Our assembly cells glue small housings, filters and electronics by hand with hot melt guns. We want a desktop hot melt glue dispensing robot, complete with its melter, that one operator loads and starts.

1. Volume: 300 sets a year.
2. Working range: 300 x 300 mm across the work and 100 mm in height. Speed: 600 mm/s across the work, 300 mm/s up and down.
3. Load: 10 kg of workpiece and fixture; the dispensing head must also take 5 kg of extra tooling.
4. Our fixture plates measure 200 x 140 mm and are held by M4 screws on a 37.5 mm grid, five by four. Glue lines lie 15 to 90 mm above the surface the plate sits on.
5. The nozzle returns to a taught point within 0.1 mm, and lays up to five dots a second.
6. The operator teaches points at the machine and starts cycles from the front.
7. Glue: at least 3.5 litres molten, normally at 180 °C and at most 220 °C, ready within 45 minutes from cold. Working pressure is adjustable up to 60 bar.
8. Charred glue must be caught before the nozzle. Whatever catches it must come out for cleaning with the glue line still connected, and pressure must be let off first.
9. On a stop or power failure, motion and glue delivery end, and the head with its load stays up.
10. Services: one 230 V, 16 A circuit for the whole set; compressed air at 6 bar through 6 mm tube.
11. The set stands on a bench within 1,300 mm width, 700 mm depth and 750 mm height, with every cover open. Hoses and cables may hang out behind. The bench bears 80 kg.
12. Indoor workshop use. The nozzle must keep its taught position after it has been removed for cleaning and refitted.

## Design

**What the brief asks of the axes and the glue**

The table moves 10 kg plus its own weight, for which 2.5 kg is allowed. The cross axis moves about 11.5 kg: 3.5 kg carriage, 3 kg allowed for the head, 5 kg tooling. The vertical axis lifts 8 kg, or 78 N. Glue parts are sized for 80 bar at up to 220 °C.

**1. The melter stands beside the robot**

A tank on the head would need no hose. But 3.5 litres of glue and an aluminium tank of about 6 kg exceed the whole 5 kg tooling allowance. The melter therefore stands at the left and feeds the head through a 2 m heated hose, rated for 100 bar at 220 °C.

**2. The table moves in depth, under a fixed bridge**

- A moving bridge would carry columns, beam, carriage and loaded head: about 3 + 5 + 3.5 + 8 = 19.5 kg, against 12.5 kg for the loaded table.
- A one-sided arm opens the work area. At 350 mm reach it bends 7.5 times as far as the same section over a 450 mm span: (350³/3) / (450³/48).

So two columns carry a 100 x 100 mm beam. The head runs across and up and down on it.

**3. One belt drive, used three times**

A screw with 10 mm lead would need 3,600 rpm for 600 mm/s, where a stepper has little torque left. A 20-tooth, 3 mm pitch pulley moves 60 mm a turn, so 600 rpm is enough. Belts are 15 mm wide with steel cord; pulley, idler, fork and clamp are common.

| Axis | Needed | Available |
|---|---|---|
| Table | 12.5 kg | 60 N at 600 mm/s (4.8 m/s² before friction), 125 N at rest |
| Across | 11.5 kg | 60 N at 600 mm/s (5.2 m/s²), 125 N at rest |
| Vertical | 78 N | 104 N at 300 mm/s, 172 N at rest |

Force is torque over the 9.55 mm pitch radius: 1.2 N m gives 125 N. A belt lets the head fall without current, so the vertical motor has a 2 N m power-off brake, which holds 209 N. A tension spring takes 9 to 27 N off the motor. Table and carriage would coast without current, so their motors have the same brake: 209 N stops 12.5 kg from 600 mm/s within 11 mm of gripping.

**4. Guides and travel**

The table has two 15 mm profile rails, the beam two 12 mm rails and the head one 15 mm rail. Rails are set against machined shoulders. Travel between polyurethane buffers is 302, 302 and 102 mm. The nozzle stands 7 to 109 mm above the table.

**5. A valve that comes off and returns to its place**

A 20 mm air piston lifts the needle with about 184 N at 6 bar. A 90 N spring shuts it against at most 57 N of glue (7.07 mm² x 8 MPa), so loss of air or current closes the valve. The needle meets a hardened seat in a brass nozzle.

The valve's aluminium block has its own 200 W heater. A 6 mm PPS barrier separates it from the slide; at 0.4 W/m K and 120 K difference about 19 W passes through the 38 x 61 mm that the bracket covers, besides what the screws carry. Dowels locate each joint from slide to seat plate; M3 screws in 3.4 mm holes alone would let that plate shift up to 0.4 mm from one fitting to the next. One bracket hole is a slot, so the hot block can grow. The nozzle's thread doesn't centre it closely enough, so a 16 mm collar does, with 0.02 mm of play in the seat plate.

Char that forms in the hose or valve is past the tank's filter. A 100-mesh screen therefore stands round the needle, above its seat. It is pressed into the nozzle and comes out with it. Divided by viscosity and flow, the glue loses this much pressure:

- in the mesh, 970 openings of 0.15 mm: 3 / (970 x 0.075³) = 7;
- in the 1.1 mm gap between screen and needle: 12 x 20 / (12.9 x 1.1³) = 14;
- in the nozzle's 1 mm bore: 128 x 8 / (π x 1⁴) = 326.

So the screen adds about 6% to what the bore takes.

**6. An air-driven piston pump**

A gear pump needs a motor and a bypass whenever the needle shuts. An air-driven piston simply stalls at the set pressure. A 50 mm cylinder drives an 18 mm piston on a 13 mm rod. The rod has about half the piston's area, so both strokes deliver. At 5 bar:

- down: 982 N / 132 mm² = 74 bar;
- up: 825 N / 123 mm² = 67 bar.

The regulator ends at 5 bar; at 4 the up stroke would give only 54. Full 6 bar would give 89 bar, so a relief valve opens at 80.

**7. Tank, filter and letting off pressure**

Milling the tank from a 212 x 212 x 160 mm block means starting with 19 kg for a 6 kg part. It is sand-cast in A356 instead, with five fins and four 500 W heaters in the floor. Walls thicken from the rim to the floor, which is cast uppermost under the riser.

Heating 6.3 kg of aluminium and 3.5 kg of glue by 160 K takes about 2.1 MJ, or 18 minutes at 2,000 W, before losses and without the pump and manifold. A manifold below the tank holds the filter, relief valve and drain valve. The hose fitting turns upward, clear of the filter's way out.

**8. Stop circuit, cables and air**

The stop button drops a relay that feeds the drivers, brakes and needle solenoid. Three brakes of 10 W draw 1.25 A at 24 V; with the motion card and the solenoid that makes 1.85 A, behind a 3 A fuse. A line to the melter also vents the pump cylinder. Wires for the two upper axes climb the left column; those for the head cross in a cable chain on the beam. Hot wires have silicone and glass braid; hot air tubes are PTFE. The hose may bend no tighter than 200 mm.

**Making 300 sets**

- Base frame, columns, beam, head housing and the axes' covers: 6063 extrusions, sawn, then milled or drilled. Base sides and rear share one profile: 1.41 m a set, 424 m a year. Open screw channels replace many drilled holes.
- Saddles, table, valve and manifold blocks: milled 6061. The table needs two set-ups, the saddles three, the manifold four.
- Decks, column caps and cabinet: laser-cut sheet, deburred on every set, then bent where needed; cabinet panels are 1.5 mm steel.
- Pump and valve rotational parts: turned stainless or brass. Needle, seat and pump rod are hardened 420, ground where they run or fit.
- Bought: guides, motors, belts, bearings, hose, cylinder, controllers, heaters, supply and pendant.

**Assembly**

1. Build the table axis on its bed; add the base, console, cover and table.
2. Build the beam, stand the left column, bolt the beam to it, then push the right column onto the beam's dowels.
3. Hang the head unit, fit the chain and pull the cables.
4. Plug in and close the electronics floor, then fit the valve.
5. Put the pump into the tank and the manifold under it; build the cabinet round them.
6. Connect the hose and air, test earth and stop, heat and purge.

**Service**

Press the stop button, which vents the pump's cylinder, then open the drain valve into its tray before undoing filter, hose or nozzle. Filter and nozzle then come out with the hose connected.

**Check against the brief**

- 1, volume: met by processes without high-volume moulds.
- 2, range: met in depth and height, 302 and 102 mm for the 300 and 100 asked. Across, the axis travels 302 mm, but at the drawn melter spacing the hose allows only about 247: missed until the bar described below is added. Speeds: to be tested; the force table shows margin, but hose weight and drag reduce it.
- 3, loads: drive forces cover them; to be tested at full speed.
- 4, fixtures and height: met, 20 M4 holes, and 7 to 109 mm for glue lines at 15 to 90.
- 5, repeatability: to be tested; at 6,400 microsteps a turn, one is 0.0094 mm. Five dots a second: to be tested.
- 6, teaching and starting: met, with a hand pendant and front buttons.
- 7, volume: met, against 3.5 litres there are about 4.3 round the pump, or just under 4.0 when filled to 10 mm below the plate. Set points end at 220 °C. Heating time: to be tested. Pressure: 67 bar on the up stroke and 74 on the down stroke at the regulator's limit, before seal friction. On the up stroke 60 bar takes 738 of the 825 N, which leaves 87 N for friction; whether that is enough is to be tested.
- 8, filter: met. The manifold's filter catches char from the tank, and the nozzle's screen what forms in the hose or valve; both come out with the hose connected, once the drain valve has let the pressure off.
- 9, stop: the head is held, 209 N of brake against 78 N, and the needle shuts. Table and carriage stop within 11 mm once their brakes grip; how far they run before that is to be tested.
- 10, services: met, 10.6 A for the melter and 2 A for the robot, together 12.6 of the circuit's 16 A. Air at 6 bar enters through 6 mm tube.
- 11, size: met, about 1,110 of 1,300 mm wide at the larger melter spacing, about 640 of 700 mm deep with the pendant's cable in front, and 637 of 750 mm high with the lid open. Mass: 70 kg allowed for, to be weighed. That is too much: with 10 kg of work, 5 kg of tooling and 3.5 kg of glue the bench would carry 88.5 kg, and it bears 80. The set may weigh 61.5 kg at most: if the scales show more, it must be lightened, or the buyer be asked for a stronger bench.
- 12, refitting: to be tested. The seat plate stays on when the nozzle comes off, and the collar's play lets the nozzle shift 0.02 mm, against the 0.1 mm allowed for a taught point. Indoor use: met without weather sealing; supply and relays are housed in base and plinth.

Weak spots:

- Nothing keeps hands from the moving table and the hot nozzle. A guard or light curtain that works the stop circuit must be added before release.
- The motors have no encoders, so lost steps show only at homing. The drives' margin under the hose's pull has to be worked out, or encoders added.
- For the last 55 mm at the left, the melter must stand at least 220 mm from the column. A bar must hold them apart, or the hose bends too tightly and can burst. This need is missed: the bar's fixing to both has to be worked out, with hose, cable and air tube led at that spacing. The hose loop needs about 0.5 m behind the robot.
- A full-speed, full-load crash squeezes the horizontal buffers by an estimated 39%; inspect them afterwards.
- A hard shove on the open lid can dent the cabinet top; it needs a pad or stay there.
- Cut sheet edges still need checking on the first set, after deburring.

The bar is not yet in the model that follows, where the melter stands 153 mm from the column. It holds up the release, because people could be hurt.

design.py (build123d, millimetres) builds the pieces and their assembly, and ends with product, the parts list, where each made piece names the folder of its shop programs. Its other words: bodies: what moves as one, the first standing still; joins: how the copies of a body hold; joints: a tree, each at 0 in the pose drawn; stops: copies that meet at the end of a range; loops: pins that close a linkage; couples: gears, screws, belts and cables; springs: their two ends; cables: drawn only; order: each copy with the way it comes from, and how far; show: about six seconds of the product at work; carries: the load of its use; yearly: how many are made in a year; spec: the ratings, loads, sizes and flows of such a product; drives: what moves each axis; tools: tool points with their payload. Part 1 of 7:

FILE: design.py
"""Desktop hot melt dispensing robot: a 300 x 300 x 100 mm gantry, its heated needle valve, and the melter that feeds it."""

import math
from functools import cache
from typing import NamedTuple

from build123d import *


RIGHT, BACK, UP = Vector(1, 0, 0), Vector(0, 1, 0), Vector(0, 0, 1)
LEFT, FRONT, DOWN = -RIGHT, -BACK, -UP

# ---------------------------------------------------------------- sizes: base
BASE_Z = 25  # underside of the base, on its feet
BASE_H, BASE_X, BASE_FRONT, BASE_REAR = 110, 225, 56, 540
BASE_TOP = BASE_Z + BASE_H
SIDE_T, SIDE_WALL, SIDE_SOLE = 30, 3, 6  # the profile of the sides and the rear
SIDE_SLOTS = (20, 98)  # T-slots for M6 nuts, above the underside; a screw port lies behind each
SLOT_MOUTH, SLOT_W, SLOT_LIP, SLOT_DEPTH = 6.2, 10.5, 2, 7
SIDE_ROOM = [(3, 6), (27, 6), (27, 100), (20.5, 100), (20.5, 90), (3, 90), (3, 28), (20.5, 28), (20.5, 12), (3, 12)]
DECK_T, DECK_Z, GROOVE_W, GROOVE_DEPTH, DECK_PLAY = 2, 131.3, 2.2, 5, 0.3
CHEEK_T, BULKHEAD_T, BULKHEAD_H = 3, 6, 107
BULKHEAD_WINDOWS, BULKHEAD_LINTEL = [(-128, 114, 23), (0, 100, 7), (128, 114, 23)], 73  # middle, width and sill
CONSOLE_WALL, CONSOLE_FACE, CONSOLE_BACK = 3, 2, BASE_FRONT - BULKHEAD_T
SLOPE_FOOT, SLOPE_TOP = (-10, 98), (40, BASE_TOP)
CONSOLE_FRONT = [SLOPE_TOP, SLOPE_FOOT, (-10, 73), (CONSOLE_FACE, 66), (CONSOLE_FACE, BASE_Z)]
CONSOLE_INSIDE = [(50, 25), (50, 55), (41, 55), (41, 45), (44, 43), (44, 28), (5, 28), (5, 67.7), (-7, 74.7), (-7, 80), (1.5, 82), (1.5, 90),
                  (-7, 92), (-7, 96.5), (41, 132), (44, 132), (44, 120), (41, 118), (41, 108), (50, 108), (50, 132), (56, 132)]
CONSOLE_PORTS = [(45.5, 113), (45.5, 50), (-3.5, 86)]
BUTTON_XS, STOP_X, BUTTON_D, STOP_D, STOP_TRAVEL = (18, 68, 168), 118, 19, 22, 4
SWITCH_X, SWITCH_Z, ROCKER_CUT = 143, 43, (28, 22)  # rocker at the right, pendant socket as far to the left
DSUB_CUT, DSUB_PITCH = (19.5, 11), 25  # DE-9
INLET_X, INLET_Z, INLET_CUT, INLET_PITCH = 120, 84, (48, 29), 58  # IEC C14 module in the rear, RS-232 as far to the left
FLOOR_T, FLOOR_X, FLOOR_REAR = 4, 218, 562
FOOT_X, FOOT_YS = 168, (105, 510)
SUPPLY_AT, SUPPLY_SIZE, SUPPLY_HOLES = Vector(125, 355, BASE_Z), (115, 215, 30), (25, 75)
DRIVER_X, DRIVER_YS, DRIVER_SIZE, DRIVER_HOLE = -125, (410, 325, 240), (118, 76, 34), 55  # Y, X and Z
CARD_AT, CARD_SIZE, CARD_HOLES = Vector(70, 160, BASE_Z + 8), (130, 90, 1.6), (60, 40)
RELAY_AT, RELAY_HOLE, FUSE_AT, FUSE_HOLE = Vector(-100, 140, BASE_Z), 22, Vector(-65, 178, BASE_Z), 30
FAN_AT, FAN_SIZE, FAN_HOLE = Vector(0, 370, BASE_Z), (80, 25), 35.75
EARTH_AT, CONSOLE_EARTH_AT, LUG_T, LOCK_WASHER_T = Vector(95, 500, BASE_Z), Vector(-30, CONSOLE_BACK, 38.5), 1, 0.5
REAR_EARTH_AT, DECK_EARTH_Y, BAR_AT = Vector(60, BASE_REAR, 75), 500, Vector(110, 477, BASE_Z)
BAR_SIZE, BAR_HOLE, BAR_PITCH, BAR_WAYS = (88, 9, 12), 39, 8, 8  # earth bar
PORT_MOUTH = 70  # degrees: the screw channels of all extrusions are open
VENT_L, VENT_W, VENT_PITCH, FLOOR_VENT_Y = 60, 4, 8, 85

# ---------------------------------------------------------------- sizes: the belt drive that the three axes share
WEB_T, TROUGH, SADDLE_T = 8, 24, 8  # plate that carries the motor; from its face to the saddle; the saddle
MOTOR_W, MOTOR_L, MOTOR_FLANGE, MOTOR_BOLTS, MOTOR_PILOT, SHAFT_D, SHAFT_L = 57, 56, 5, 47.14, 38.1, 8, 25  # NEMA 23
Z_MOTOR_W, BRAKE_D, BRAKE_L, BRAKE_ROOM = 60, 45, 22, 46.5  # NEMA 24, on the same bolts and pilot; the brakes of Z and X stand out behind motor box and beam
TEETH, TOOTH_PITCH, PULLEY_D, FLANGE_D, FLANGE_T = 20, 3, 18.34, 24, 0.8  # HTD 3M
BELT_W, BELT_T, BELT_LOW = 15, 1.2, 4
WHEEL_LOW, WHEEL_W, AXLE_D, BEARING_D, BEARING_W, SHIM_T = 3, 17, 5, 11, 5, 0.5  # bearing 685
FORK_W, FORK_H, FORK_CHEEK, FORK_NOSE, FORK_THROAT, FORK_BACK, FORK_END, FORK_TAIL = 24, 23, 2.5, 7, 14, 19, 34, 10
FORK_SLOT_AT, FORK_SLOT_L, TENSION_GAP = (26.5, 7.5), 9.5, 14
CLAMP_L, CLAMP_BACK, CLAMP_LOW, CLAMP_LEDGE, CLAMP_PLATE_T, CLAMP_SQUEEZE = 37, -5, 3, 19.3, 3, 0.04
CLAMP_SCREW_AT, CLAMP_BOLT_AT, TOOTH_GAP, TOOTH_DEPTH, CLAMP_TEETH = (12, 21), (5, 1), 2, 1.2, 12
CLAMP_FACE = PULLEY_D / 2 + BELT_T - CLAMP_SQUEEZE
FLAG_T, FLAG_L, FLAG_DROP, FLAG_FOOT, FLAG_HOLES = 1.5, 22, 10, 21, (9, 16.5)
SENSOR_HOLE, SENSOR_WAY_D, BUFFER_D, BUFFER_H, BUFFER_STUD = 8.5, 8, 10, 10, 6
PIN_PRESS = 0.02  # a dowel's hole is reamed so much under size where it is fast, and over size where it slips
SHOULDER_W, SHOULDER_H = 2.5, 1.5  # the edge that a rail is set against


class Guide(NamedTuple):
    width: float
    height: float
    pitch: float
    screw: int
    grip: float
    block: tuple  # length, width, and its top above the rail's foot
    holes: float  # half the square of the block's holes


GUIDE_15 = Guide(15, 12.5, 60, 4, 7.2, (57, 34, 24), 13)  # EG15
GUIDE_12 = Guide(12, 8, 25, 3, 3.5, (45, 27, 13), 10)  # MGN12H

# ---------------------------------------------------------------- sizes: Y axis
Y_HALF, Y_WEB, BED_WALL, BED_PORT = 60, 113, 8, (54, 110)
Y_RAIL_X, Y_RAIL_MID, Y_RAIL_L, Y_RAIL_HOLES, Y_BLOCK = 33, 313, 430, 7, 29
Y_MOTOR, Y_SPAN = 492, 375
Y_COVER_FRONT, Y_COVER_TOP, Y_COVER_H, Y_COVER_T, Y_COVER_PORT = 61, 165, 19, 3, (54.5, 159)
Y_PLATE_T, Y_PLATE_H, Y_PLATE_SCREW = 4, 29.5, (45, 141)
Y_END_W, Y_END_T, Y_END_H, Y_END_SCREW = 102, 8, 36, 30
TABLE_Y, TABLE_TOP, TABLE_SIZE, TABLE_SCREW, TABLE_GRID = 163, 177, (200, 140, 8), (67, 30), 37.5
Y_SADDLE_SIZE, RISER_W, RISER_SCREW = (146, 116), 12, 47
RISER_DOWEL, RISER_HOLE, DOWEL_SLOT = 20, (5, 6), 2  # where its dowels stand; the hole in its front; how much longer than wide a dowel's slot is
Y_SADDLE_Z = Y_WEB + TROUGH
RISER_H = TABLE_TOP - TABLE_SIZE[2] - Y_SADDLE_Z - SADDLE_T

# ---------------------------------------------------------------- sizes: columns and X axis
CARRIAGE_X, SADDLE_OFFSET = 35, 36  # the saddle runs right of the Z housing, so that the stroke covers the table and ends short of the pendant
SADDLE_X = CARRIAGE_X + SADDLE_OFFSET
COLUMN_W, COLUMN_D, COLUMN_Y, COLUMN_WALL, COLUMN_BACK, COLUMN_BOLT, COLUMN_PORT = 35, 100, 485, 3, 6, 35, 44.5
CAP_T, SIDE_CAP_SCREW, CABLE_HOLE_Z, CABLE_HOLE_D = 2, (43, 42), 80, 24
BEAM_Z, BEAM_H, BEAM_WALL, BEAM_FRONT = 436, 100, 4, COLUMN_Y - COLUMN_D / 2
BEAM_TOP = BEAM_Z + BEAM_H / 2
COLUMN_H = BEAM_TOP - CAP_T - BASE_Z
X_WEB, BEAM_PORTS, BEAM_PORT_Z, BEAM_BOSS = 469, (483, 518), 41, 11
X_PAD, BEAM_LIP, BACK_T, BACK_SCREW_Z = (26, 37), (4, 15), 1.5, 35
X_RAIL_Z, X_RAIL_MID, X_RAIL_L, X_RAIL_HOLES, X_BLOCK = 31, -15, 410, 17, 24
X_MOTOR, X_SPAN = -195, 372
X_COVER_L, X_COVER_H, X_COVER_T, X_COVER_SCREW = 514, 74, 4, (251, 15)
X_SADDLE_SIZE, POST_T, POST_Z, OVERHANG_T = (93.6, 90.5), 7.5, 41.5, 11
POST_XS, POST_SCREW_XS, POST_DOWEL_X = ((-46.8, -2), (6, 18), (26, 46.8)), (-42.5, 13, 42.5), 32  # from the middle of the Z housing
LINK_PITCH, LINK_H, LINK_W, LINK_TURN = 25, 20, 30, 36
CHAIN_X, CHAIN_Y, CHAIN_Z = -200, 519, BEAM_TOP + LINK_H / 2 + 0.2
LYING_LINKS, ROLLING_LINKS, BEND_PIN = 9, 13, 5  # links that never lift; those that do; the pin of these at which the bend begins
CHAIN_R = LINK_PITCH / 2 / math.sin(math.radians(LINK_TURN / 2))
CHAIN_TOP, CHAIN_END_X = CHAIN_Z + 2 * CHAIN_R, CHAIN_X + (LYING_LINKS + 2 * BEND_PIN + 180 // LINK_TURN - ROLLING_LINKS) * LINK_PITCH
CHAIN_FOOT, CHAIN_HOLES, CHAIN_BRACKET_SIZE, CHAIN_BRACKET_SCREW, CHAIN_BRACKET_EAR = 2.2, (10, 20), (46, 42, 22), (27, 14), 9
HANGER_X, HANGER_W, HANGER_D, HANGER_T, TONGUE_L, TONGUE_ANGLE = 205, 38, 28, 2, 22, 25
PENDANT_Y, PENDANT_T, PENDANT_TOP = 399, 26, 385

# ---------------------------------------------------------------- sizes: Z axis
Z_HALF, Z_WALL, Z_FRONT, Z_WEB, Z_REAR, Z_LOW, Z_HIGH = 50, 3, 392, 415, 428, 303, 592
Z_CAP_T, Z_LUG, Z_CAP_SCREWS = 8, (48, 8, 9), (-27, 27)
Z_COVER_HALF, Z_COVER_Y, Z_COVER_T, Z_COVER_SCREW = 40, 378, 3, 15
BOX_REAR, BOX_LOW, BOX_WALL, BOX_PORT, BOX_GROOVES = 488, 517, 3, (45.5, 4.5), (20, 40)
BOX_BOSS = (4, 7)
Z_RAIL_X, Z_RAIL_MID, Z_RAIL_L, Z_RAIL_HOLES, Z_BLOCK = -18, 455, 260, 5, 29
Z_MOTOR_X, Z_MOTOR, Z_SPAN = 13, 558, 207
SLIDE_Z, Z_SADDLE_SIZE, WING_W, WING_H = 448, (104, 124), 10, 7
Z_PLATE_SIZE, Z_PLATE_TOP, Z_PLATE_SCREW_X, Z_PLATE_PITCH = (108, 200, 10), 515, 47, 36
Z_PLATE_BACK = Z_WEB - TROUGH - SADDLE_T - WING_H
Z_PLATE_FACE = Z_PLATE_BACK - Z_PLATE_SIZE[2]
Z_PLATE_SPARE = [(-30, 381), (30, 381), (-30, 375), (30, 375), (-30, 356), (30, 356), (0, 394), (0, 375)]
SPRING_X, SPRING_Y, SPRING_ENDS, SPRING_D, SPRING_WIRE, SPRING_POST_D = -41, 405, (346, 586), 10, 1.1, 4
ARM_W, ARM_T, ARM_END, ARM_SCREW_ZS, POST_STUD = 9, 4, 5, (404, 420), 5

# ---------------------------------------------------------------- sizes: dispensing valve
BLOCK_AT, BLOCK_W, BLOCK_H = Vector(38, 333, 260), 38, 76
BARRIER_T, BRACKET_SIZE, BRACKET_LOW, AIR_BLOCK_H = 6, (44, 8, 77), 275, 22
BLOCK_DOWEL_X, BLOCK_DOWEL_ZS, BRACKET_DOWEL, BODY_DOWEL_ZS = 27, (281, 316), (17, 331), (297, 279)
BODY_W, BODY_H, BODY_SCREW, CORNER = 30, 46, (10, 290), 11.5
BODY_AT = Vector(BLOCK_AT.X + (BLOCK_W + BODY_W) / 2, BLOCK_AT.Y - (BLOCK_W - BODY_W) / 2, 263)
GLUE_Z, AIR_Z, AIR_X, AIR_Y, HEATER_Y, HEATER_Z, PROBE_Z, PROBE_SCREW_X = 274, 298, 47, 336, 324, 310, 299, 46
SEAT_PLATE_T, AIR_CAP_H, NOZZLE_COLLAR = 13, 20, (16, 3)  # the last: the fitted collar that centres the nozzle in the seat plate
NOZZLE_SCREEN = (6, 4, 17)  # its diameter, and its lengths in the nozzle and above it
AIR_BORE, AIR_BORE_DEPTH, SPRING_ROOM, WEEP_Z = 20, 8, 12, 291
NOZZLE_TIP, NOZZLE_L, NOZZLE_HEX, NOZZLE_BORE, NOZZLE_BORE_DEPTH, ORIFICE = 214, 47, 17, 5, 37, 1
NOZZLE_ROOM, VALVE_SEAT_L, VALVE_SEAT_NOSE, VALVE_SEAT_BORE, VALVE_SEAT_CONE = (5.5, 29), 7, (2.2, 4.6), 1.5, 2.6
VALVE_SEAT_D = NOZZLE_BORE + 0.03  # stays tight when the brass nozzle is hot
NEEDLE_D, NEEDLE_LIFT, NEEDLE_END, NEEDLE_SEAL, SEAL_RING_T, CHAMBER_DEPTH = 3, 1, 10.5, (8, 4), 0.3, 22
PISTON_T, PISTON_HUB, PISTON_GAP = 5, (12.5, 7), 0.5
CLOSING_SPRING, STROKE_SCREW_L = (17, 2), 38
SOLENOID_AT, SOLENOID_T, SOLENOID_H, SOLENOID_SCREWS = Vector(52, AIR_Y, 406), 18, 27, ((-6, 7), 21)
SPACER_SIZE = (30, Z_PLATE_FACE - AIR_Y - SOLENOID_T / 2, 12)
HOSE_D, CUFF_L, HOSE_THREAD = 40, 72, (14.29, 1.41)  # 9/16-18 UNF
QUARTER_PIPE, PORT_DEPTH, PROFILE_RING, RING_RECESS = (13.16, 1.337), 12.5, (11.6, 16.5, 1.5), 1.15  # G1/4 ports to ISO 1179: the fitting's own ring seals on the flat face

# ---------------------------------------------------------------- sizes: melter
SHEET_T = 1.5
MELTER_LEFT, MELTER_RIGHT, MELTER_FRONT, MELTER_REAR, PARTITION = -775, -413, 105, 360, -492
MELTER_X, MELTER_Y = (MELTER_LEFT + MELTER_RIGHT) / 2, (MELTER_FRONT + MELTER_REAR) / 2
PLINTH_LOW, PLINTH_TOP, MELTER_TOP, SKIRT_H, CABINET_R, TAB_W, TAB_START = 12, 148, 388, 19, 4, 20, 35
WALL_TOP = MELTER_TOP - 2 * SHEET_T
PARTITION_SHORT = 45  # the wall between tank and controllers ends early, to pass the ram of the brake
CONTROLLER_X, CONTROLLER_ZS, CONTROLLER_CUT = -452, (341, 273, 205), 45  # 1/16 DIN; tank, hose and valve
SOCKET_AT, SOCKET_D, SOCKET_SCREW = Vector(-728, MELTER_FRONT, 75), 26.5, 14.5
BREAKER_AT, BREAKER_CUT, BREAKER_SCREW = Vector(-639, MELTER_FRONT, 77), (25, 44), 30
GAUGE_AT, GAUGE_D = Vector(-562, MELTER_FRONT, 104), 36
REGULATOR_AT, REGULATOR_D = Vector(-562, MELTER_FRONT, 53), 30
LID_X, LID_Y, LID_SIZE, LID_LOW, KNOB_X = -650, 185, (248, 138, 27), 393, -730
HINGE_AT, HINGE_L, HINGE_STUD, LID_OPEN = Vector(-527, LID_Y, 390.5), 100, (-11, 35), 93
GUARD_X, GUARD_Y, GUARD_SIZE, GUARD_R = -688.5, 312, (137, 88, 227), 8
GUARD_SLOT, GUARD_SLOT_X, GUARD_SLOT_TOP, GUARD_SLOT_PITCH, GUARD_SLOTS, GUARD_FOOT = (31, 3), 28, 213, 6.3, 30, 18
ELBOW_AT, ELBOW_LEAN = Vector(-746, GUARD_Y - GUARD_SIZE[1] / 2, 425), 40  # its mouth looks down and to the left
FILL_OPENING, PUMP_OPENING, FILL_SEAL = (-650, 194, 170, 88), (-680, 307, 112, 70), (9, 11)  # middle and size; the sponge strip round the first
TOP_TAB, TOP_TAB_SCREW = (30, 28), (-560, 125)  # on the front wall, under the lid; it holds the top down on the sponge strip
AIR_RISER, AIR_WAY, WIRE_RISER, HEATER_WAY, CONTROL_WAY = (-765, 261), (-745, 261), (-735, 347), (-650, 122), (-452, 250)
MELTER_INLET_AT, AIR_INLET_AT, AIR_OUTLET_AT = Vector(-598, MELTER_REAR, 70), Vector(-545, MELTER_REAR, 80), Vector(-470, MELTER_REAR, 110)
MELTER_INLET_CUT, MELTER_INLET_PITCH, MELTER_INLET_L = (32.5, 24.5), 42, 25  # IEC C20
HOLDER_XS, HOLDER_Z, HOLDER_L, STOP_SOCKET_AT = (-752, -727, -702), 95, 30, Vector(-440, MELTER_REAR, 95)  # fuse holders and the stop line's socket, in the rear
MELTER_FOOT_AT, MAT_AT, MAT_SIZE = (160, 85), Vector(-650, 219, PLINTH_TOP), (144, 148, 10)
DRIP_AT, DRIP_SIZE = Vector(-650, 346, PLINTH_TOP), (140, 100, 10)
SINK_AT, SINK_SIZE, SSR_PITCH, SSR_HOLE = Vector(-680, 270, PLINTH_LOW + SHEET_T), (150, 70, 30), 48, 24
PUMP_RELAY_AT, INTERLOCK_AT, AIR_UNIT_AT, MELTER_BAR_AT = [Vector(x, y, PLINTH_LOW + SHEET_T) for x, y in ((-470, 215), (-470, 295), (-545, 245), (-660, 338))]
MELTER_EARTH_AT, PLINTH_EARTH_AT = Vector(-735, 340, PLINTH_LOW + SHEET_T), Vector(-740, 205, PLINTH_TOP - SHEET_T)
CABINET_EARTH_AT, BOX_EARTH_AT, TOP_EARTH_AT = Vector(PARTITION - SHEET_T, 200, 180), Vector(-425, 232, PLINTH_TOP + SHEET_T), Vector(-514, 300, MELTER_TOP - SHEET_T)

# ---------------------------------------------------------------- sizes: tank, manifold and pump
TANK_AT, TANK_H, TANK_W, TANK_WALL, TANK_FLOOR, TANK_R, TANK_DRAFT = Vector(-650, 236, 210), 160, 212, 10, 25, 24, (1, 2)
FIN_PITCH, FINS, FIN_SIZE, FIN_Y, FIN_DRAFT = 30, 5, (10, 96, 45), -26, 3
TANK_HEATERS, TANK_HEATER, TANK_PROBE, HEATER_LEVEL = (-66, -22, 22, 66), (12.5, 93), (5, 38), 12
TANK_POST, TANK_POST_HEX, CUTOUT_AT, LAGGING_T = 86, 14, Vector(-650, 215, 210), 13
PUMP_PLATE_T, RIM_SIDE_YS, RIM_FRONT_X, RIM_REAR_XS = 8, (190, 275), 50, (-730, -595)  # the rear screws stand clear of the cylinder
PUMP_X, PUMP_Y, CROSSOVER_X, PUMP_STROKE = -688, 306, -648, 50
HEAD_TOP = TANK_AT.Z + TANK_H
HEAD_X, HEAD_SIZE, HEAD_PORT_Z, HEAD_SCREW, HEAD_ROOM = -675, (82, 40, 54), 339, (34, 12), (20, 26)
HEAD_LOW = HEAD_TOP - HEAD_SIZE[2]
TUBE_LOW, TUBE_D, TUBE_PILOT, PUMP_BORE, ROD_D, THREAD_L = 252, 32, (27, 6), 18, 13, 12
PISTON_Z, ROD_L, PISTON_LAND, PISTON_PLAY, GUIDE_PLAY, CAGE_DEPTH, CAGE_PORT = 299, 115, 12, 0.3, 0.04, 16.5, 17
PISTON_GROOVE, GROOVE_Z, COUPLING_D, COUPLING_L = (13.1, 2.2), 4, 26, 36  # only the gland guides the rod: the piston rides on its seal, and the coupling floats
FOOT_BALL, FOOT_BORE, FOOT_CAGE, FOOT_SEAT, FOOT_PIN_Z, FOOT_TOP, PISTON_BALL, PISTON_BORE, SEAT_L = 10, 8, 13, 1, 13, 16, 7, 5, 10
ROD_SEAL, SEAL_ROOM, GLAND_THREAD_L, GLAND_NOSE, GLAND_H, SEAL_TAPER = (19, 5), 5.7, 8, 18, 15, 30  # the last: half the angle of a lead-in that a seal passes
CYLINDER_Z, CYLINDER_W, CYLINDER_H, CYLINDER_BOLT, CYLINDER_ROD, CYLINDER_POST_HEX = 483, 64, 90, 25, 20, 12  # compact cylinder, bore 50
PORT_PLATE, CYLINDER_PORTS, REVERSER_PORTS, AIR_PASSAGE = (10, 30), 32.5, 8, 4  # between cylinder and valve; their ports above and below the middle
REVERSER_SCREW = (10, 19)
CROSSOVER_D, CROSSOVER_BORE, CROSSOVER_SOCKET = 12, 7, 13
MANIFOLD_AT, MANIFOLD_SIZE, GALLERY_Y, GALLERY_Z, GALLERY_D = Vector(-650, 307, 166), (124, 70, 44), 284, 184, 8
MANIFOLD_REAR = MANIFOLD_AT.Y + MANIFOLD_SIZE[1] / 2
OUTLET_X, RETURN_X, BLEED_Y, OUTLET_KNEE = -605, -696, 314, (36, 45)  # the knee of the hose fitting: its height and angle
FILTER_DEPTH, FILTER_SOCKET, FILTER_L, SPIGOT_D, SPIGOT_ZS = 48, (14, 3.2), 39, 12, (-18, -12)  # the plug's knurled spigot holds the element
FILTER_HEX, FILTER_HEAD = 32, 34


# ================================================================ fasteners and holes
PITCH = {3: 0.5, 4: 0.7, 5: 0.8, 6: 1, 8: 1.25, 10: 1.5}
CLEARANCE = {3: 3.4, 4: 4.5, 5: 5.5, 6: 6.6, 8: 9}
COUNTERBORE = {3: 6, 4: 8, 5: 10, 6: 11}
KEY = {3: 2.5, 4: 3, 5: 4, 6: 5}
CAP_HEAD = {3: 5.5, 4: 7, 5: 8.5, 6: 10}
NUT = {3: (5.5, 2.4), 4: (7, 3.2), 6: (10, 5.2), 8: (13, 6.8)}
CLINCH = {3: (4.2, 6.3, 1.5), 4: (5.4, 7.9, 2)}  # shank, body, height
KINDS = {"ISO4762": "Cap screw", "ISO7380": "Button screw", "ISO10642": "Sunk screw", "ISO4026": "Set screw", "ISO4017": "Hex bolt", "ISO4032": "Nut",
         "JACKPOST": "Jack post", "STUD": "Clinch stud", "CLINCH": "Clinch nut", "STANDOFF": "Standoff", "ISO2338": "Dowel", "ORING": "O ring"}


def pm(middle, half):
    return middle - half, middle + half


def row(middle, pitch, count):
    return [middle + (k - (count - 1) / 2) * pitch for k in range(count)]


def grid(xs, ys, zs, on=Plane.XY):
    """Every point with one of the xs, ys and zs, in the frame of a plane."""
    each = lambda values: values if isinstance(values, (list, tuple)) else [values]
    return [on.from_local_coords((x, y, z)) for x in each(xs) for y in each(ys) for z in each(zs)]


def facing(point, way):
    return Plane(point, z_dir=way).location


class Holes(NamedTuple):
    """Like holes: their mouths, the way into the metal, and their shape. A thread is drawn at its major diameter."""
    at: list
    way: Vector
    d: float
    depth: float
    through: bool = False
    pitch: float = 0
    reamed: bool = False
    flat: bool = False  # flat floor in place of the drill's point
    sink: tuple = None  # counterbore: diameter and depth
    cone: float = 0  # countersink or lead-in: diameter at the mouth
    taper: float = 45  # and half its angle

    @property
    def cone_depth(self):
        return (self.cone - self.d) / 2 / math.tan(math.radians(self.taper))

    @property
    def drill_d(self):
        return round(self.d - self.pitch + 0.001, 1) if self.pitch else round(self.d - (0.1 if self.d < 4.5 else 0.2 if self.d <= 13 else 0.5), 1) if self.reamed else self.d

    @property
    def drill_depth(self):
        return self.depth + (0 if self.through else 2 * self.pitch + self.reamed)


class Fasteners:
    """Like standard parts on one joint face: its points, the way they go in, and their grip from the head to that face."""
    every = []

    def __init__(self, size, points, way, grip=0, body="frame"):
        self.size, self.points, self.way, self.grip, self.body = size, [Vector(p) for p in points], Vector(way), grip, body
        kind, numbers = size.split()
        self.d, self.length = [float(n) for n in (numbers.lstrip("M") + "x0").split("x")[:2]]
        self.name = f"{KINDS[kind]} {numbers}"
        before = sum(len(f.points) for f in Fasteners.every if f.size == size)
        self.copies = [f"{self.name}-{before + k + 1}" for k in range(len(points))]
        Fasteners.every.append(self)

    def moved(self, by):
        return [p + self.way * by for p in self.points]

    def clearance(self, thick=None, behind=0):
        """The holes in the piece under the heads: sunk where it is thicker than the grip."""
        thick = thick or self.grip - behind
        spare = round(thick + behind - self.grip, 3)
        return Holes(self.moved(-thick - behind), self.way, CLEARANCE[self.d], thick, True,
                     sink=(COUNTERBORE[self.d], spare) if spare > 0 else None, cone=2.24 * self.d if "10642" in self.size else 0)

    def tapped(self, through=0):
        depth = through or math.ceil(self.length - self.grip + 1.5 * PITCH[self.d])
        return Holes(self.points, self.way, self.d, depth, bool(through), PITCH[self.d])

    def nuts(self, thick=SHEET_T):
        """Clinch nuts for these screws, behind a sheet."""
        return Fasteners(f"CLINCH M{self.d:g}", self.moved(thick), -self.way, body=self.body)

    def seats(self, thick=SHEET_T):
        return Holes(self.points, self.way, CLINCH[self.d][0], thick, True)

    def recess(self):
        """The recess of a face O-ring, three quarters of its cord deep."""
        return Holes(self.points, self.way, self.d + 2 * self.length, 0.75 * self.length, flat=True)


def face_ring(size, points, way, body="frame"):
    return Fasteners(f"ORING {size}", points, way, -0.375 * float(size.split("x")[1]), body)


class EarthStud:
    """A stud that is clinched into a sheet, and bears a toothed washer, a ring terminal and a nut on the inside."""

    def __init__(self, point, inward, tail, thick=SHEET_T):
        self.lug = Plane(point, tail, inward).location
        self.stud = Fasteners("STUD M4x10", [point - inward * thick], -inward)
        self.nut = Fasteners("ISO4032 M4", [point + inward * (LUG_T + LOCK_WASHER_T)], -inward)
        self.hole = Holes([point], -inward, 4, thick, True)


def dowel_holes(dowels, fast, depth=0, through=False):
    """The reamed holes in the piece that the dowels are pressed into, or in the one that slips onto them."""
    way, inside = (dowels.way, -dowels.grip) if fast else (-dowels.way, dowels.length + dowels.grip)
    return Holes(dowels.points, way, dowels.d + (-PIN_PRESS if fast else PIN_PRESS), depth or inside, through, reamed=True, cone=dowels.d + 0.6)


def about(origin, *patterns):
    """Holes that are laid out in the product, in the frame of the piece that has its origin there."""
    return [h._replace(at=[Vector(p) - Vector(origin) for p in h.at]) for h in patterns]


def hole(point, way, d, depth, **shape):
    return Holes([Vector(point)], way, d, depth, **shape)


def port(point, way, thread, depth, **shape):
    return hole(point, way, thread[0], depth, pitch=thread[1], **shape)


# ================================================================ features
def drill(patterns):
    """Cuts the holes into the part that is being built."""
    for h in patterns:
        r, tip = h.d / 2, h.drill_d / 2
        mouth = [(h.sink[0] / 2, 0), (h.sink[0] / 2, h.sink[1]), (r, h.sink[1])] if h.sink else [(h.cone / 2, 0), (r, h.cone_depth)] if h.cone else [(r, 0)]
        floor = [(tip, h.depth), (tip, h.drill_depth)] if h.drill_depth > h.depth else []
        point = 0 if h.through or h.flat else tip / math.tan(math.radians(59))
        section = Face(Wire.make_polygon([(x, 0, z) for x, z in [(0, 0), *mouth, (r, h.depth), *floor, (0, h.drill_depth + point)]]))
        with Locations(*[facing(p, h.way) for p in h.at]):
            add(Solid.revolve(section, 360, Axis.Z), mode=Mode.SUBTRACT)


def block(xs, ys, zs, mode=Mode.ADD):
    with Locations((sum(xs) / 2, sum(ys) / 2, sum(zs) / 2)):
        Box(abs(xs[1] - xs[0]), abs(ys[1] - ys[0]), abs(zs[1] - zs[0]), mode=mode)


def boss(d, length, at=(0, 0, 0), way=UP, mode=Mode.ADD):
    with Locations(facing(at, way)):
        Cylinder(d / 2, length, align=(Align.CENTER, Align.CENTER, Align.MIN), mode=mode)


def hexagon(flats, length, at=(0, 0, 0), way=UP, mode=Mode.ADD):
    with BuildSketch(Plane(at, z_dir=way)) as outline:
        RegularPolygon(flats / 2, 6, major_radius=False)
    extrude(outline.sketch, length, dir=way, mode=mode)


def turn(profile, mode=Mode.ADD):
    """Revolves a profile of (diameter, z) about Z."""
    points = [(0, profile[0][1])] * bool(profile[0][0]) + [(d / 2, z) for d, z in profile] + [(0, profile[-1][1])] * bool(profile[-1][0])
    revolve(Face(Wire.make_polygon([(r, 0, z) for r, z in points])), Axis.Z, mode=mode)


def thread_end(d, pitch, tip, shoulder):
    """The profile of a threaded end, from its chamfered tip over the relief to the shoulder."""
    way, root, relief = math.copysign(1, shoulder - tip), round(d - 1.4 * pitch, 1), 2 if pitch <= 1 else 2.5
    return [(root, tip), (d, tip + way * (d - root) / 2), (d, shoulder - way * relief), (root, shoulder - way * relief), (root, shoulder)]


def screw_channel(d, reach, angle):
    """The section of an extruded screw channel at tapping size; its mouth opens toward the angle, through so much metal."""
    flare = reach * math.tan(math.radians(PORT_MOUTH / 2))
    with BuildSketch() as section:
        Circle((d - PITCH[d]) / 2)
        Polygon((0, 0), (reach, -flare), (reach, flare), align=None, rotation=angle)
    return section.sketch


def window(plane, size, radius, depth, places=((0, 0),)):
    """Cuts rounded windows from a plane, against its normal."""
    with BuildSketch(plane) as outline:
        with Locations(*places):
            SlotOverall(*size) if 2 * radius == size[1] else RectangleRounded(*size, radius)
    extrude(outline.sketch, -depth, mode=Mode.SUBTRACT)


def flange(start, end, out, rise, leg, t=SHEET_T, r=None, angle=90, ears=(0, 0)):
    """Bends a flange on the edge from start to end of a sheet's inner face. leg: its straight length; ears widen it past the bend."""
    start, end, r = Vector(start), Vector(end), r or t
    along, axis = (end - start).normalized(), Axis(start + rise * r, out.cross(rise))
    edge = lambda a, b: Face(Wire.make_polygon([a, b, b - rise * t, a - rise * t]))
    revolve(edge(start, end), axis, angle)
    turned = out * math.cos(math.radians(angle)) + rise * math.sin(math.radians(angle))
    extrude(edge(start - along * ears[0], end + along * ears[1]).rotate(axis, angle), leg, dir=turned)


def tray(xs, ys, height, sides, t=SHEET_T):
    """A sheet with its top at z = 0 and skirts bent down on some sides; front and rear skirts close the corners."""
    x0, x1 = xs[0] + 2 * t * (LEFT in sides), xs[1] - 2 * t * (RIGHT in sides)
    y0, y1 = ys[0] + 2 * t * (FRONT in sides), ys[1] - 2 * t * (BACK in sides)
    block((x0, x1), (y0, y1), (-t, 0))
    for side, y in ((FRONT, y0), (BACK, y1)):
        flange((x0, y, -t), (x1, y, -t), side, DOWN, height - 2 * t, t, ears=(x0 - xs[0], xs[1] - x1))
    for side, x in ((LEFT, x0), (RIGHT, x1)):
        if side in sides:
            flange((x, y0, -t), (x, y1, -t), side, DOWN, height - 2 * t, t, ears=(t - 0.2, t - 0.2))


# ================================================================ the three belt drives
class BeltDrive:
    """One axis. Its plane lies on the web, at the motor's shaft: x runs to the idler and z to the saddle."""

    def __init__(self, name, index, plane, span, fixed, moving, clamp, saddle, sensor, buffers, walls, tension):
        self.name, self.index, self.plane, self.span, self.fixed, self.moving = name, index, plane, span, fixed, moving
        self.along, self.across, self.out = plane.x_dir, plane.y_dir, plane.z_dir
        at = lambda *point: plane.location * Pos(*point)
        self.motor, self.idler, self.clamp = at(0, 0, -WEB_T), at(span, 0, 0), at(clamp, 0, 0)
        (saddle_start, saddle_end), (*sides, self.spacer), (motor_wall, wall), idler_wall = saddle, buffers, walls, span + FORK_END + TENSION_GAP
        self.flag, self.sensor = at(saddle_end, sensor[1], TROUGH), at(*sensor, 0)
        mouths = [at(u, v, TROUGH + SADDLE_T / 2).position for u, v in zip((idler_wall, motor_wall), sides)]
        self.post = facing(mouths[0], -self.along)
        self.buffers = [self.post * Pos(0, 0, self.spacer), facing(mouths[1], self.along)]
        self.buffer_holes = [hole(p, way, 4, wall, through=True, pitch=PITCH[4]) for p, way in zip(mouths, (self.along, -self.along))]
        self.travel = (idler_wall - self.spacer - BUFFER_H - saddle_end, motor_wall + BUFFER_H - saddle_start)  # to the two buffers
        points = lambda *values: grid(*values, on=plane)
        self.motor_screws = Fasteners("ISO4762 M4x12", points(pm(0, MOTOR_BOLTS / 2), pm(0, MOTOR_BOLTS / 2), -WEB_T), self.out, MOTOR_FLANGE, fixed)
        self.set_screw = Fasteners("ISO4026 M4x5", points(0, SHAFT_D / 2 - 0.5, -1), -self.across, 5, f"{name} rotor")
        self.axle = Fasteners("ISO2338 5x22", points(span, 0, 0.5), -self.out, 0, fixed)
        self.fork_screws = Fasteners("ISO4762 M4x16", points(span + FORK_SLOT_AT[0], pm(0, FORK_SLOT_AT[1]), 0), -self.out, FORK_TAIL, fixed)
        self.tension_screw = Fasteners(tension[0], points(span + FORK_END, 0, FORK_TAIL / 2), -self.along, TENSION_GAP + tension[1], fixed)
        self.clamp_screws = Fasteners("ISO7380 M3x10", points(pm(clamp, CLAMP_SCREW_AT[0]), CLAMP_FACE, CLAMP_SCREW_AT[1]), -self.across, CLAMP_PLATE_T, moving)
        self.clamp_bolts = Fasteners("ISO4762 M4x12", points(pm(clamp, CLAMP_BOLT_AT[0]), CLAMP_BOLT_AT[1], TROUGH), -self.out, 3.5, moving)
        self.flag_screws = Fasteners("ISO7380 M3x6", points(saddle_end, [sensor[1] - v for v in FLAG_HOLES], TROUGH + SADDLE_T / 2), -self.along, FLAG_T, moving)
        self.sensor_screws = Fasteners("ISO7380 M3x10", points(pm(sensor[0], SENSOR_HOLE), sensor[1], 0), -self.out, 3, fixed)
        self.web_holes = [hole(plane.origin, -self.out, MOTOR_PILOT + 0.1, WEB_T, through=True), self.motor_screws.tapped(WEB_T),
                          self.fork_screws.tapped(WEB_T), self.sensor_screws.tapped(WEB_T)]
        self.saddle_holes = [self.clamp_bolts.clearance(SADDLE_T), self.flag_screws.tapped()]
        self.anchor_hole = self.tension_screw.clearance(wall, TENSION_GAP)


# Each drive: belt span; distances from the motor to the clamp and to the saddle's ends; the sensor; the buffers' places across, and the spacer at the idler's end;
# distance to the end wall behind the motor, and the walls' thickness; the tension screw, and its grip in the wall. Y's is set from above, with a spanner.
Y_AXIS = BeltDrive("Y", 1, Plane((0, Y_MOTOR, Y_WEB), FRONT, UP), Y_SPAN, "frame", "table", Y_MOTOR - TABLE_Y + 8, pm(Y_MOTOR - TABLE_Y, Y_SADDLE_SIZE[1] / 2),
                   (404, -19), (17.5, -17.5, 25), (Y_MOTOR - BASE_REAR + Y_END_T, Y_END_T), ("ISO4017 M4x30", Y_END_T))
X_AXIS = BeltDrive("X", 2, Plane((X_MOTOR, X_WEB, BEAM_Z), RIGHT, FRONT), X_SPAN, "frame", "carriage", SADDLE_X - X_MOTOR + 8, pm(SADDLE_X - X_MOTOR, X_SADDLE_SIZE[0] / 2),
                   (395, -19), (17.5, 17.5, 34), (-BASE_X - X_MOTOR, COLUMN_BACK), ("ISO4762 M4x30", COLUMN_BACK))
Z_AXIS = BeltDrive("Z", 3, Plane((CARRIAGE_X + Z_MOTOR_X, Z_WEB, Z_MOTOR), DOWN, FRONT), Z_SPAN, "carriage", "head", Z_MOTOR - SLIDE_Z, pm(Z_MOTOR - SLIDE_Z, Z_SADDLE_SIZE[1] / 2),
                   (112, 23), (-43, -43, 43), (Z_MOTOR - Z_HIGH, Z_CAP_T), ("ISO4762 M4x25", 3.5))
AXES = (Y_AXIS, X_AXIS, Z_AXIS)


def only(holes, keep):
    return holes._replace(at=[p for p in holes.at if keep(p)])


def rail_screws(guide, length, points, way, body="frame"):
    return Fasteners(f"ISO4762 M{guide.screw}x{length}", points, way, guide.grip, body)


# ================================================================ screw patterns and hole tables: base
SIDES = (-1, 1)  # left, right
PORT_X, SLOT_ZS = BASE_X - SIDE_T / 2, [BASE_Z + z for z in SIDE_SLOTS]
REAR_FACE, REAR_X = BASE_REAR + SIDE_T, BASE_X - CHEEK_T
SLOPE = Vector(0, SLOPE_TOP[0] - SLOPE_FOOT[0], SLOPE_TOP[1] - SLOPE_FOOT[1]).normalized()
PANEL = Plane((0, (SLOPE_TOP[0] + SLOPE_FOOT[0]) / 2, (SLOPE_TOP[1] + SLOPE_FOOT[1]) / 2), RIGHT, RIGHT.cross(SLOPE))
FLOOR_LOW = BASE_Z - FLOOR_T


def square_of(at, half_x, half_y, z=None):
    return grid(pm(at.X, half_x) if half_x else at.X, pm(at.Y, half_y) if half_y else at.Y, at.Z if z is None else z)


BULKHEAD_SCREWS = Fasteners("ISO10642 M5x20", grid(pm(0, PORT_X), BASE_FRONT, SLOT_ZS), BACK, BULKHEAD_T)
BED_FRONT_SCREWS = Fasteners("ISO10642 M5x20", grid(pm(0, BED_PORT[0]), BASE_FRONT, BED_PORT[1]), BACK, BULKHEAD_T)
CORNER_SCREWS = Fasteners("ISO4762 M5x35", grid(pm(0, PORT_X), BASE_REAR, SLOT_ZS), FRONT, 21)
BED_REAR_SCREWS = Fasteners("ISO4762 M5x16", grid(pm(0, BED_PORT[0]), BASE_REAR, BED_PORT[1]), FRONT, SIDE_WALL)
REAR_CAP_SCREWS = [Fasteners("ISO7380 M5x10", grid(s * REAR_X, BASE_REAR + SIDE_T / 2, SLOT_ZS), LEFT * s, CHEEK_T) for s in SIDES]
CONSOLE_SCREWS = Fasteners("ISO4762 M5x12", grid(pm(0, 120), CONSOLE_BACK, (36, 124)), FRONT, BULKHEAD_T)
CHEEK_SCREWS = [Fasteners("ISO7380 M4x10", [(s * BASE_X, *port) for port in CONSOLE_PORTS], LEFT * s, CHEEK_T) for s in SIDES]
FLOOR_SCREWS = Fasteners("ISO7380 M4x10", grid(pm(0, BASE_X - 20), row(300, 140, 4), BASE_Z) + grid(pm(0, 60), BASE_REAR + 10, BASE_Z), UP, FLOOR_T)
SOCKET_SCREWS = Fasteners("JACKPOST M3x5", grid(pm(-SWITCH_X, DSUB_PITCH / 2), CONSOLE_FACE, SWITCH_Z), BACK, 1)
SERIAL_SCREWS = Fasteners("JACKPOST M3x5", grid(pm(-INLET_X, DSUB_PITCH / 2), REAR_FACE, INLET_Z), FRONT, 1)
INLET_SCREWS = Fasteners("ISO7380 M3x6", grid(pm(INLET_X, INLET_PITCH / 2), REAR_FACE, INLET_Z), FRONT, 2)
FOOT_NUTS = Fasteners("ISO4032 M8", grid(pm(0, FOOT_X), FOOT_YS, BASE_Z), DOWN)
SUPPLY_SCREWS = Fasteners("ISO7380 M4x8", square_of(SUPPLY_AT, *SUPPLY_HOLES), UP, FLOOR_T)
DRIVER_SCREWS = Fasteners("ISO7380 M4x8", grid(pm(DRIVER_X, DRIVER_HOLE), DRIVER_YS, BASE_Z), DOWN, 3)
RELAY_SCREWS = Fasteners("ISO7380 M4x6", square_of(RELAY_AT, RELAY_HOLE, 0), DOWN, 2)
FAN_SCREWS = Fasteners("ISO4762 M4x30", square_of(FAN_AT, FAN_HOLE, FAN_HOLE), DOWN, FAN_SIZE[1])
FUSE_SCREWS, BAR_SCREWS = [Fasteners("ISO7380 M4x10", square_of(at, half, 0), UP, FLOOR_T) for at, half in ((FUSE_AT, FUSE_HOLE), (BAR_AT, BAR_HOLE))]
DECK_XS = (Y_HALF - GROOVE_DEPTH + DECK_PLAY, BASE_X - SIDE_T + GROOVE_DEPTH - DECK_PLAY)
DECK_ATS = grid(pm(0, sum(DECK_XS) / 2), BASE_FRONT + DECK_PLAY / 2, DECK_Z)
DECK_EARTHS = [EarthStud(Vector(p.X, DECK_EARTH_Y, DECK_Z), DOWN, FRONT, DECK_T) for p in DECK_ATS]
FLOOR_EARTH = EarthStud(EARTH_AT, UP, RIGHT, FLOOR_T)
CONSOLE_EARTH_SCREW, REAR_EARTH_SCREW = [Fasteners("ISO7380 M4x8", [p], way, LUG_T + LOCK_WASHER_T) for p, way in ((CONSOLE_EARTH_AT, FRONT), (REAR_EARTH_AT, BACK))]
# Dowels square the gantry to the Y rails: bed to bulkhead and rear, columns to the sides, beam to the columns
BED_DOWELS = [Fasteners("ISO2338 4x10", [(0, y, Y_WEB - WEB_T / 2)], way, -5) for y, way in ((BASE_FRONT, BACK), (BASE_REAR, FRONT))]
COLUMN_DOWELS = [Fasteners("ISO2338 5x35", grid(s * BASE_X, pm(COLUMN_Y, COLUMN_BOLT), CABLE_HOLE_Z), LEFT * s, -SIDE_T) for s in SIDES]
CARD_POSTS = Fasteners("STANDOFF M3x12", square_of(CARD_AT, *CARD_HOLES, FLOOR_LOW), DOWN)
CARD_SCREWS = Fasteners("ISO7380 M3x6", square_of(CARD_AT, *CARD_HOLES), DOWN, CARD_SIZE[2])

SIDE_AT = {s: Vector(s * BASE_X, BASE_FRONT, BASE_Z) for s in SIDES}
REAR_AT, CONSOLE_AT, BULKHEAD_AT, FLOOR_AT = Vector(0, REAR_FACE, BASE_Z), Vector(0, 0, BASE_Z), Vector(0, CONSOLE_BACK, BASE_Z), Vector(0, CONSOLE_BACK, FLOOR_LOW)
REAR_CAP_AT, CHEEK_AT = Vector(REAR_X, BASE_REAR, BASE_Z), Vector(BASE_X, 0, BASE_Z)
SIDE_HOLES = {s: about(SIDE_AT[s], *[only(h, lambda p: p.X * s > 200) for h in (BULKHEAD_SCREWS.tapped(), CORNER_SCREWS.tapped(), FLOOR_SCREWS.tapped(SIDE_SOLE))],
                       dowel_holes(COLUMN_DOWELS[s > 0], True, through=True), *[hole((-BASE_X, COLUMN_Y, CABLE_HOLE_Z), RIGHT, CABLE_HOLE_D, SIDE_T, through=True)] * (s < 0)) for s in SIDES}
REAR_HOLES = about(REAR_AT, CORNER_SCREWS.clearance(SIDE_T), BED_REAR_SCREWS.clearance(), Holes(BED_REAR_SCREWS.moved(-SIDE_T), FRONT, 9, SIDE_WALL, True),
                   INLET_SCREWS.tapped(SIDE_WALL), SERIAL_SCREWS.tapped(SIDE_WALL), only(FLOOR_SCREWS.tapped(SIDE_SOLE), lambda p: p.Y > BASE_REAR),
                   REAR_EARTH_SCREW.tapped(SIDE_WALL), dowel_holes(BED_DOWELS[1], False, SIDE_WALL, True), *[f.tapped() for f in REAR_CAP_SCREWS])
REAR_WINDOWS = [((INLET_X, INLET_Z - BASE_Z), INLET_CUT, 5.5, SIDE_T), ((-INLET_X, INLET_Z - BASE_Z), DSUB_CUT, 2.5, SIDE_WALL)]  # middle, size, radius, depth
REAR_HOLES += about(REAR_AT, hole((-INLET_X, BASE_REAR, INLET_Z), BACK, 10, SIDE_WALL, through=True))
REAR_CAP_HOLES = about(REAR_CAP_AT, REAR_CAP_SCREWS[1].clearance())

CONSOLE_HOLES = about(CONSOLE_AT, CONSOLE_SCREWS.tapped(6), CONSOLE_EARTH_SCREW.tapped(6), SOCKET_SCREWS.tapped(CONSOLE_WALL), *[f.tapped() for f in CHEEK_SCREWS],
                      Holes(grid(BUTTON_XS, 0, 0, PANEL), -PANEL.z_dir, BUTTON_D + 0.5, CONSOLE_WALL, True), Holes(grid(STOP_X, 0, 0, PANEL), -PANEL.z_dir, STOP_D + 0.5, CONSOLE_WALL, True))
CONSOLE_WINDOWS = [((SWITCH_X, SWITCH_Z - BASE_Z), ROCKER_CUT, 2.5, CONSOLE_WALL), ((-SWITCH_X, SWITCH_Z - BASE_Z), DSUB_CUT, 2.5, CONSOLE_WALL)]
CHEEK_HOLES = about(CHEEK_AT, CHEEK_SCREWS[1].clearance())
BULKHEAD_HOLES = about(BULKHEAD_AT, BULKHEAD_SCREWS.clearance(), BED_FRONT_SCREWS.clearance(), CONSOLE_SCREWS.clearance(), dowel_holes(BED_DOWELS[0], False, BULKHEAD_T, True))
DECK_HOLES = about(DECK_ATS[0], DECK_EARTHS[0].hole)
FLOOR_HOLES = about(FLOOR_AT, *[f.clearance() for f in (FLOOR_SCREWS, SUPPLY_SCREWS, FUSE_SCREWS, BAR_SCREWS)], Holes(FOOT_NUTS.points, DOWN, CLEARANCE[8], FLOOR_T, True),
                    Holes(CARD_POSTS.points, UP, CLINCH[3][0], FLOOR_T, True), FLOOR_EARTH.hole, *[f.tapped(FLOOR_T) for f in (DRIVER_SCREWS, RELAY_SCREWS, FAN_SCREWS)])

# ================================================================ screw patterns and hole tables: Y axis
Y_ENDS = ((Y_COVER_FRONT, BACK), (BASE_REAR, FRONT))  # outer faces of the end blocks
Y_RAIL_SCREWS = rail_screws(GUIDE_15, 14, grid(pm(0, Y_RAIL_X), row(Y_RAIL_MID, GUIDE_15.pitch, Y_RAIL_HOLES), Y_WEB), DOWN)
Y_BLOCKS = grid(pm(0, Y_RAIL_X), pm(TABLE_Y, Y_BLOCK), Y_WEB)
Y_BLOCK_SCREWS = Fasteners("ISO4762 M4x8", [p for b in Y_BLOCKS for p in square_of(b, GUIDE_15.holes, GUIDE_15.holes, Y_SADDLE_Z)], DOWN, 3.5, "table")
RISER_SCREWS = Fasteners("ISO4762 M5x12", grid(pm(0, TABLE_SCREW[0]), pm(TABLE_Y, RISER_SCREW), Y_SADDLE_Z + SADDLE_T), UP, 2.5, "table")
TABLE_LOW = TABLE_TOP - TABLE_SIZE[2]
TABLE_SCREWS = Fasteners("ISO4762 M5x12", grid(pm(0, TABLE_SCREW[0]), pm(TABLE_Y, TABLE_SCREW[1]), TABLE_LOW), DOWN, 2.5, "table")
TABLE_DOWELS = Fasteners("ISO2338 4x10", grid(pm(0, TABLE_SCREW[0]), TABLE_Y, TABLE_LOW), DOWN, -5, "table")
RISER_DOWELS = Fasteners("ISO2338 4x10", grid(pm(0, TABLE_SCREW[0]), pm(TABLE_Y, RISER_DOWEL), Y_SADDLE_Z + SADDLE_T), DOWN, -5, "table")
Y_END_SCREWS = Fasteners("ISO4762 M4x16", [p for y, way in Y_ENDS for p in grid(pm(0, Y_END_SCREW), y + way.Y * Y_END_T / 2, Y_WEB)], UP, WEB_T)
Y_PLATE_SCREWS = [Fasteners("ISO7380 M4x10", grid(pm(0, Y_PLATE_SCREW[0]), y, Y_PLATE_SCREW[1]), way, Y_PLATE_T) for y, way in Y_ENDS]
Y_COVER_SCREWS = [Fasteners("ISO7380 M3x10", grid(pm(0, Y_COVER_PORT[0]), y, Y_COVER_PORT[1]), way, Y_PLATE_T) for y, way in Y_ENDS]
Y_SENSOR_WAY = Vector(-Y_RAIL_X, 85, Y_WEB)
BED_AT, Y_SADDLE_AT, TABLE_AT = Vector(0, BASE_FRONT, Y_WEB), Vector(0, TABLE_Y, Y_SADDLE_Z), Vector(0, TABLE_Y, TABLE_LOW)
RISER_AT, Y_END_AT = Vector(TABLE_SCREW[0], TABLE_Y, Y_SADDLE_Z + SADDLE_T), Vector(0, Y_COVER_FRONT, Y_WEB)
Y_COVER_AT = Vector(0, Y_COVER_FRONT, Y_COVER_TOP)
BED_HOLES = about(BED_AT, *Y_AXIS.web_holes, Y_RAIL_SCREWS.tapped(WEB_T), Y_END_SCREWS.clearance(), BED_FRONT_SCREWS.tapped(), BED_REAR_SCREWS.tapped(),
                  hole(Y_SENSOR_WAY, DOWN, SENSOR_WAY_D, WEB_T, through=True), *[dowel_holes(f, True) for f in BED_DOWELS])
Y_SADDLE_HOLES = about(Y_SADDLE_AT, *Y_AXIS.saddle_holes, Y_BLOCK_SCREWS.clearance(SADDLE_T), RISER_SCREWS.clearance(SADDLE_T), dowel_holes(RISER_DOWELS, True))
RISER_HOLES = about(RISER_AT, *[only(h, lambda p: p.X > 0) for h in (RISER_SCREWS.tapped(), TABLE_SCREWS.tapped(), dowel_holes(TABLE_DOWELS, True), dowel_holes(RISER_DOWELS, False))],
                    hole(RISER_AT + (0, -Y_SADDLE_SIZE[1] / 2, RISER_H / 2), BACK, *RISER_HOLE))
TABLE_HOLES = about(TABLE_AT, TABLE_SCREWS.clearance(TABLE_SIZE[2]), only(dowel_holes(TABLE_DOWELS, False), lambda p: p.X < 0),
                    Holes(grid(row(0, TABLE_GRID, 5), row(TABLE_Y, TABLE_GRID, 4), TABLE_TOP), DOWN, 4, TABLE_SIZE[2], True, PITCH[4]))
Y_END_HOLES = about(Y_END_AT, only(Y_END_SCREWS.tapped(), lambda p: p.Y < TABLE_Y), Y_PLATE_SCREWS[0].tapped(Y_END_T), Y_AXIS.anchor_hole, Y_AXIS.buffer_holes[0])
TABLE_SLOT, TABLE_SLOT_DEPTH = (TABLE_DOWELS.d + DOWEL_SLOT, TABLE_DOWELS.d + PIN_PRESS), 5.5  # for the right dowel, so that their pitch needn't be exact
Y_PLATE_HOLES = about(Y_COVER_AT, Y_PLATE_SCREWS[0].clearance(), Y_COVER_SCREWS[0].clearance())
Y_COVER_HOLES = about(Y_COVER_AT, *[f.tapped() for f in Y_COVER_SCREWS])

# ================================================================ screw patterns and hole tables: columns and X axis
COLUMN_OUT, COLUMN_MID = BASE_X + COLUMN_W, BASE_X + (COLUMN_W + COLUMN_BACK - COLUMN_WALL) / 2
BEAM_LOW, BEAM_REAR, X_SADDLE_Y = BEAM_Z - BEAM_H / 2, BEAM_FRONT + COLUMN_D, X_WEB - TROUGH
X_RAIL_Y = X_SADDLE_Y + GUIDE_12.block[2]
COLUMN_BOLTS = [Fasteners("ISO4762 M6x12", grid(s * BASE_X, pm(COLUMN_Y, COLUMN_BOLT), SLOT_ZS), LEFT * s, COLUMN_BACK) for s in SIDES]
BEAM_BOLTS = [Fasteners("ISO4762 M6x20", grid(s * BASE_X, BEAM_PORTS, pm(BEAM_Z, BEAM_PORT_Z)), LEFT * s, COLUMN_BACK) for s in SIDES]
BEAM_DOWELS = [Fasteners("ISO2338 4x12", grid(s * BASE_X, X_WEB + 3, pm(BEAM_Z, X_RAIL_Z + 2)), LEFT * s, -7) for s in SIDES]
COLUMN_CAP_SCREWS = Fasteners("ISO7380 M4x10", grid(pm(0, COLUMN_MID), pm(COLUMN_Y, COLUMN_PORT), BEAM_TOP - CAP_T), DOWN, CAP_T)
SIDE_CAP_SCREWS = [Fasteners("ISO7380 M3x6", grid(s * COLUMN_OUT, pm(COLUMN_Y, SIDE_CAP_SCREW[0]), pm(BEAM_Z, SIDE_CAP_SCREW[1])), LEFT * s, CAP_T) for s in SIDES]
X_COVER_SCREWS = Fasteners("ISO7380 M3x8", grid(pm(0, X_COVER_SCREW[0]), BEAM_FRONT, pm(BEAM_Z, X_COVER_SCREW[1])), BACK, X_COVER_T)
BACK_SCREWS = Fasteners("ISO7380 M3x6", grid(row(0, 200, 3), BEAM_REAR - BACK_T, pm(BEAM_Z, BACK_SCREW_Z)), FRONT, BACK_T)
X_RAIL_SCREWS = rail_screws(GUIDE_12, 10, grid(row(X_RAIL_MID, 2 * GUIDE_12.pitch, (X_RAIL_HOLES + 1) // 2), X_RAIL_Y, pm(BEAM_Z, X_RAIL_Z)), BACK)
X_BLOCKS = grid(pm(SADDLE_X, X_BLOCK), X_RAIL_Y, pm(BEAM_Z, X_RAIL_Z))
X_BLOCK_SCREWS = Fasteners("ISO4762 M3x8", [p for b in X_BLOCKS for p in grid(pm(b.X, GUIDE_12.holes), X_SADDLE_Y, pm(b.Z, GUIDE_12.holes))], BACK, 4.7, "carriage")
HANGER_SCREWS = Fasteners("ISO7380 M4x6", grid(pm(HANGER_X, 10), BEAM_FRONT + 10, BEAM_LOW), UP, HANGER_T)
CHAIN_SCREWS = Fasteners("ISO7380 M3x6", grid([CHAIN_X + x for x in CHAIN_HOLES], CHAIN_Y, BEAM_TOP), DOWN, CHAIN_FOOT)
Z_BACK = Z_WEB + WEB_T
HOUSING_SCREWS = Fasteners("ISO4762 M4x12", grid([CARRIAGE_X + x for x in POST_SCREW_XS], Z_BACK, pm(BEAM_Z, POST_Z)), BACK, 3.5, "carriage")
HOUSING_DOWELS = Fasteners("ISO2338 4x12", grid(CARRIAGE_X + POST_DOWEL_X, Z_BACK, pm(BEAM_Z, POST_Z)), BACK, -6, "carriage")
STOP_WAY = Vector(-BASE_X - COLUMN_BACK - 4.5, BEAM_REAR, 235)  # the socket of the stop line to the melter
MOTOR_WAY, X_SENSOR_WAY = (sum(BEAM_PORTS) / 2, BEAM_Z - 36), Vector(218, X_WEB, BEAM_Z - 19)  # holes for the leads of motor and sensor

COLUMN_AT = {s: Vector(s * BASE_X, COLUMN_Y, BASE_Z) for s in SIDES}
BEAM_AT, X_SADDLE_AT, BACK_AT = Vector(0, BEAM_FRONT, BEAM_Z), Vector(SADDLE_X, X_SADDLE_Y, BEAM_Z), Vector(0, BEAM_REAR, BEAM_Z)
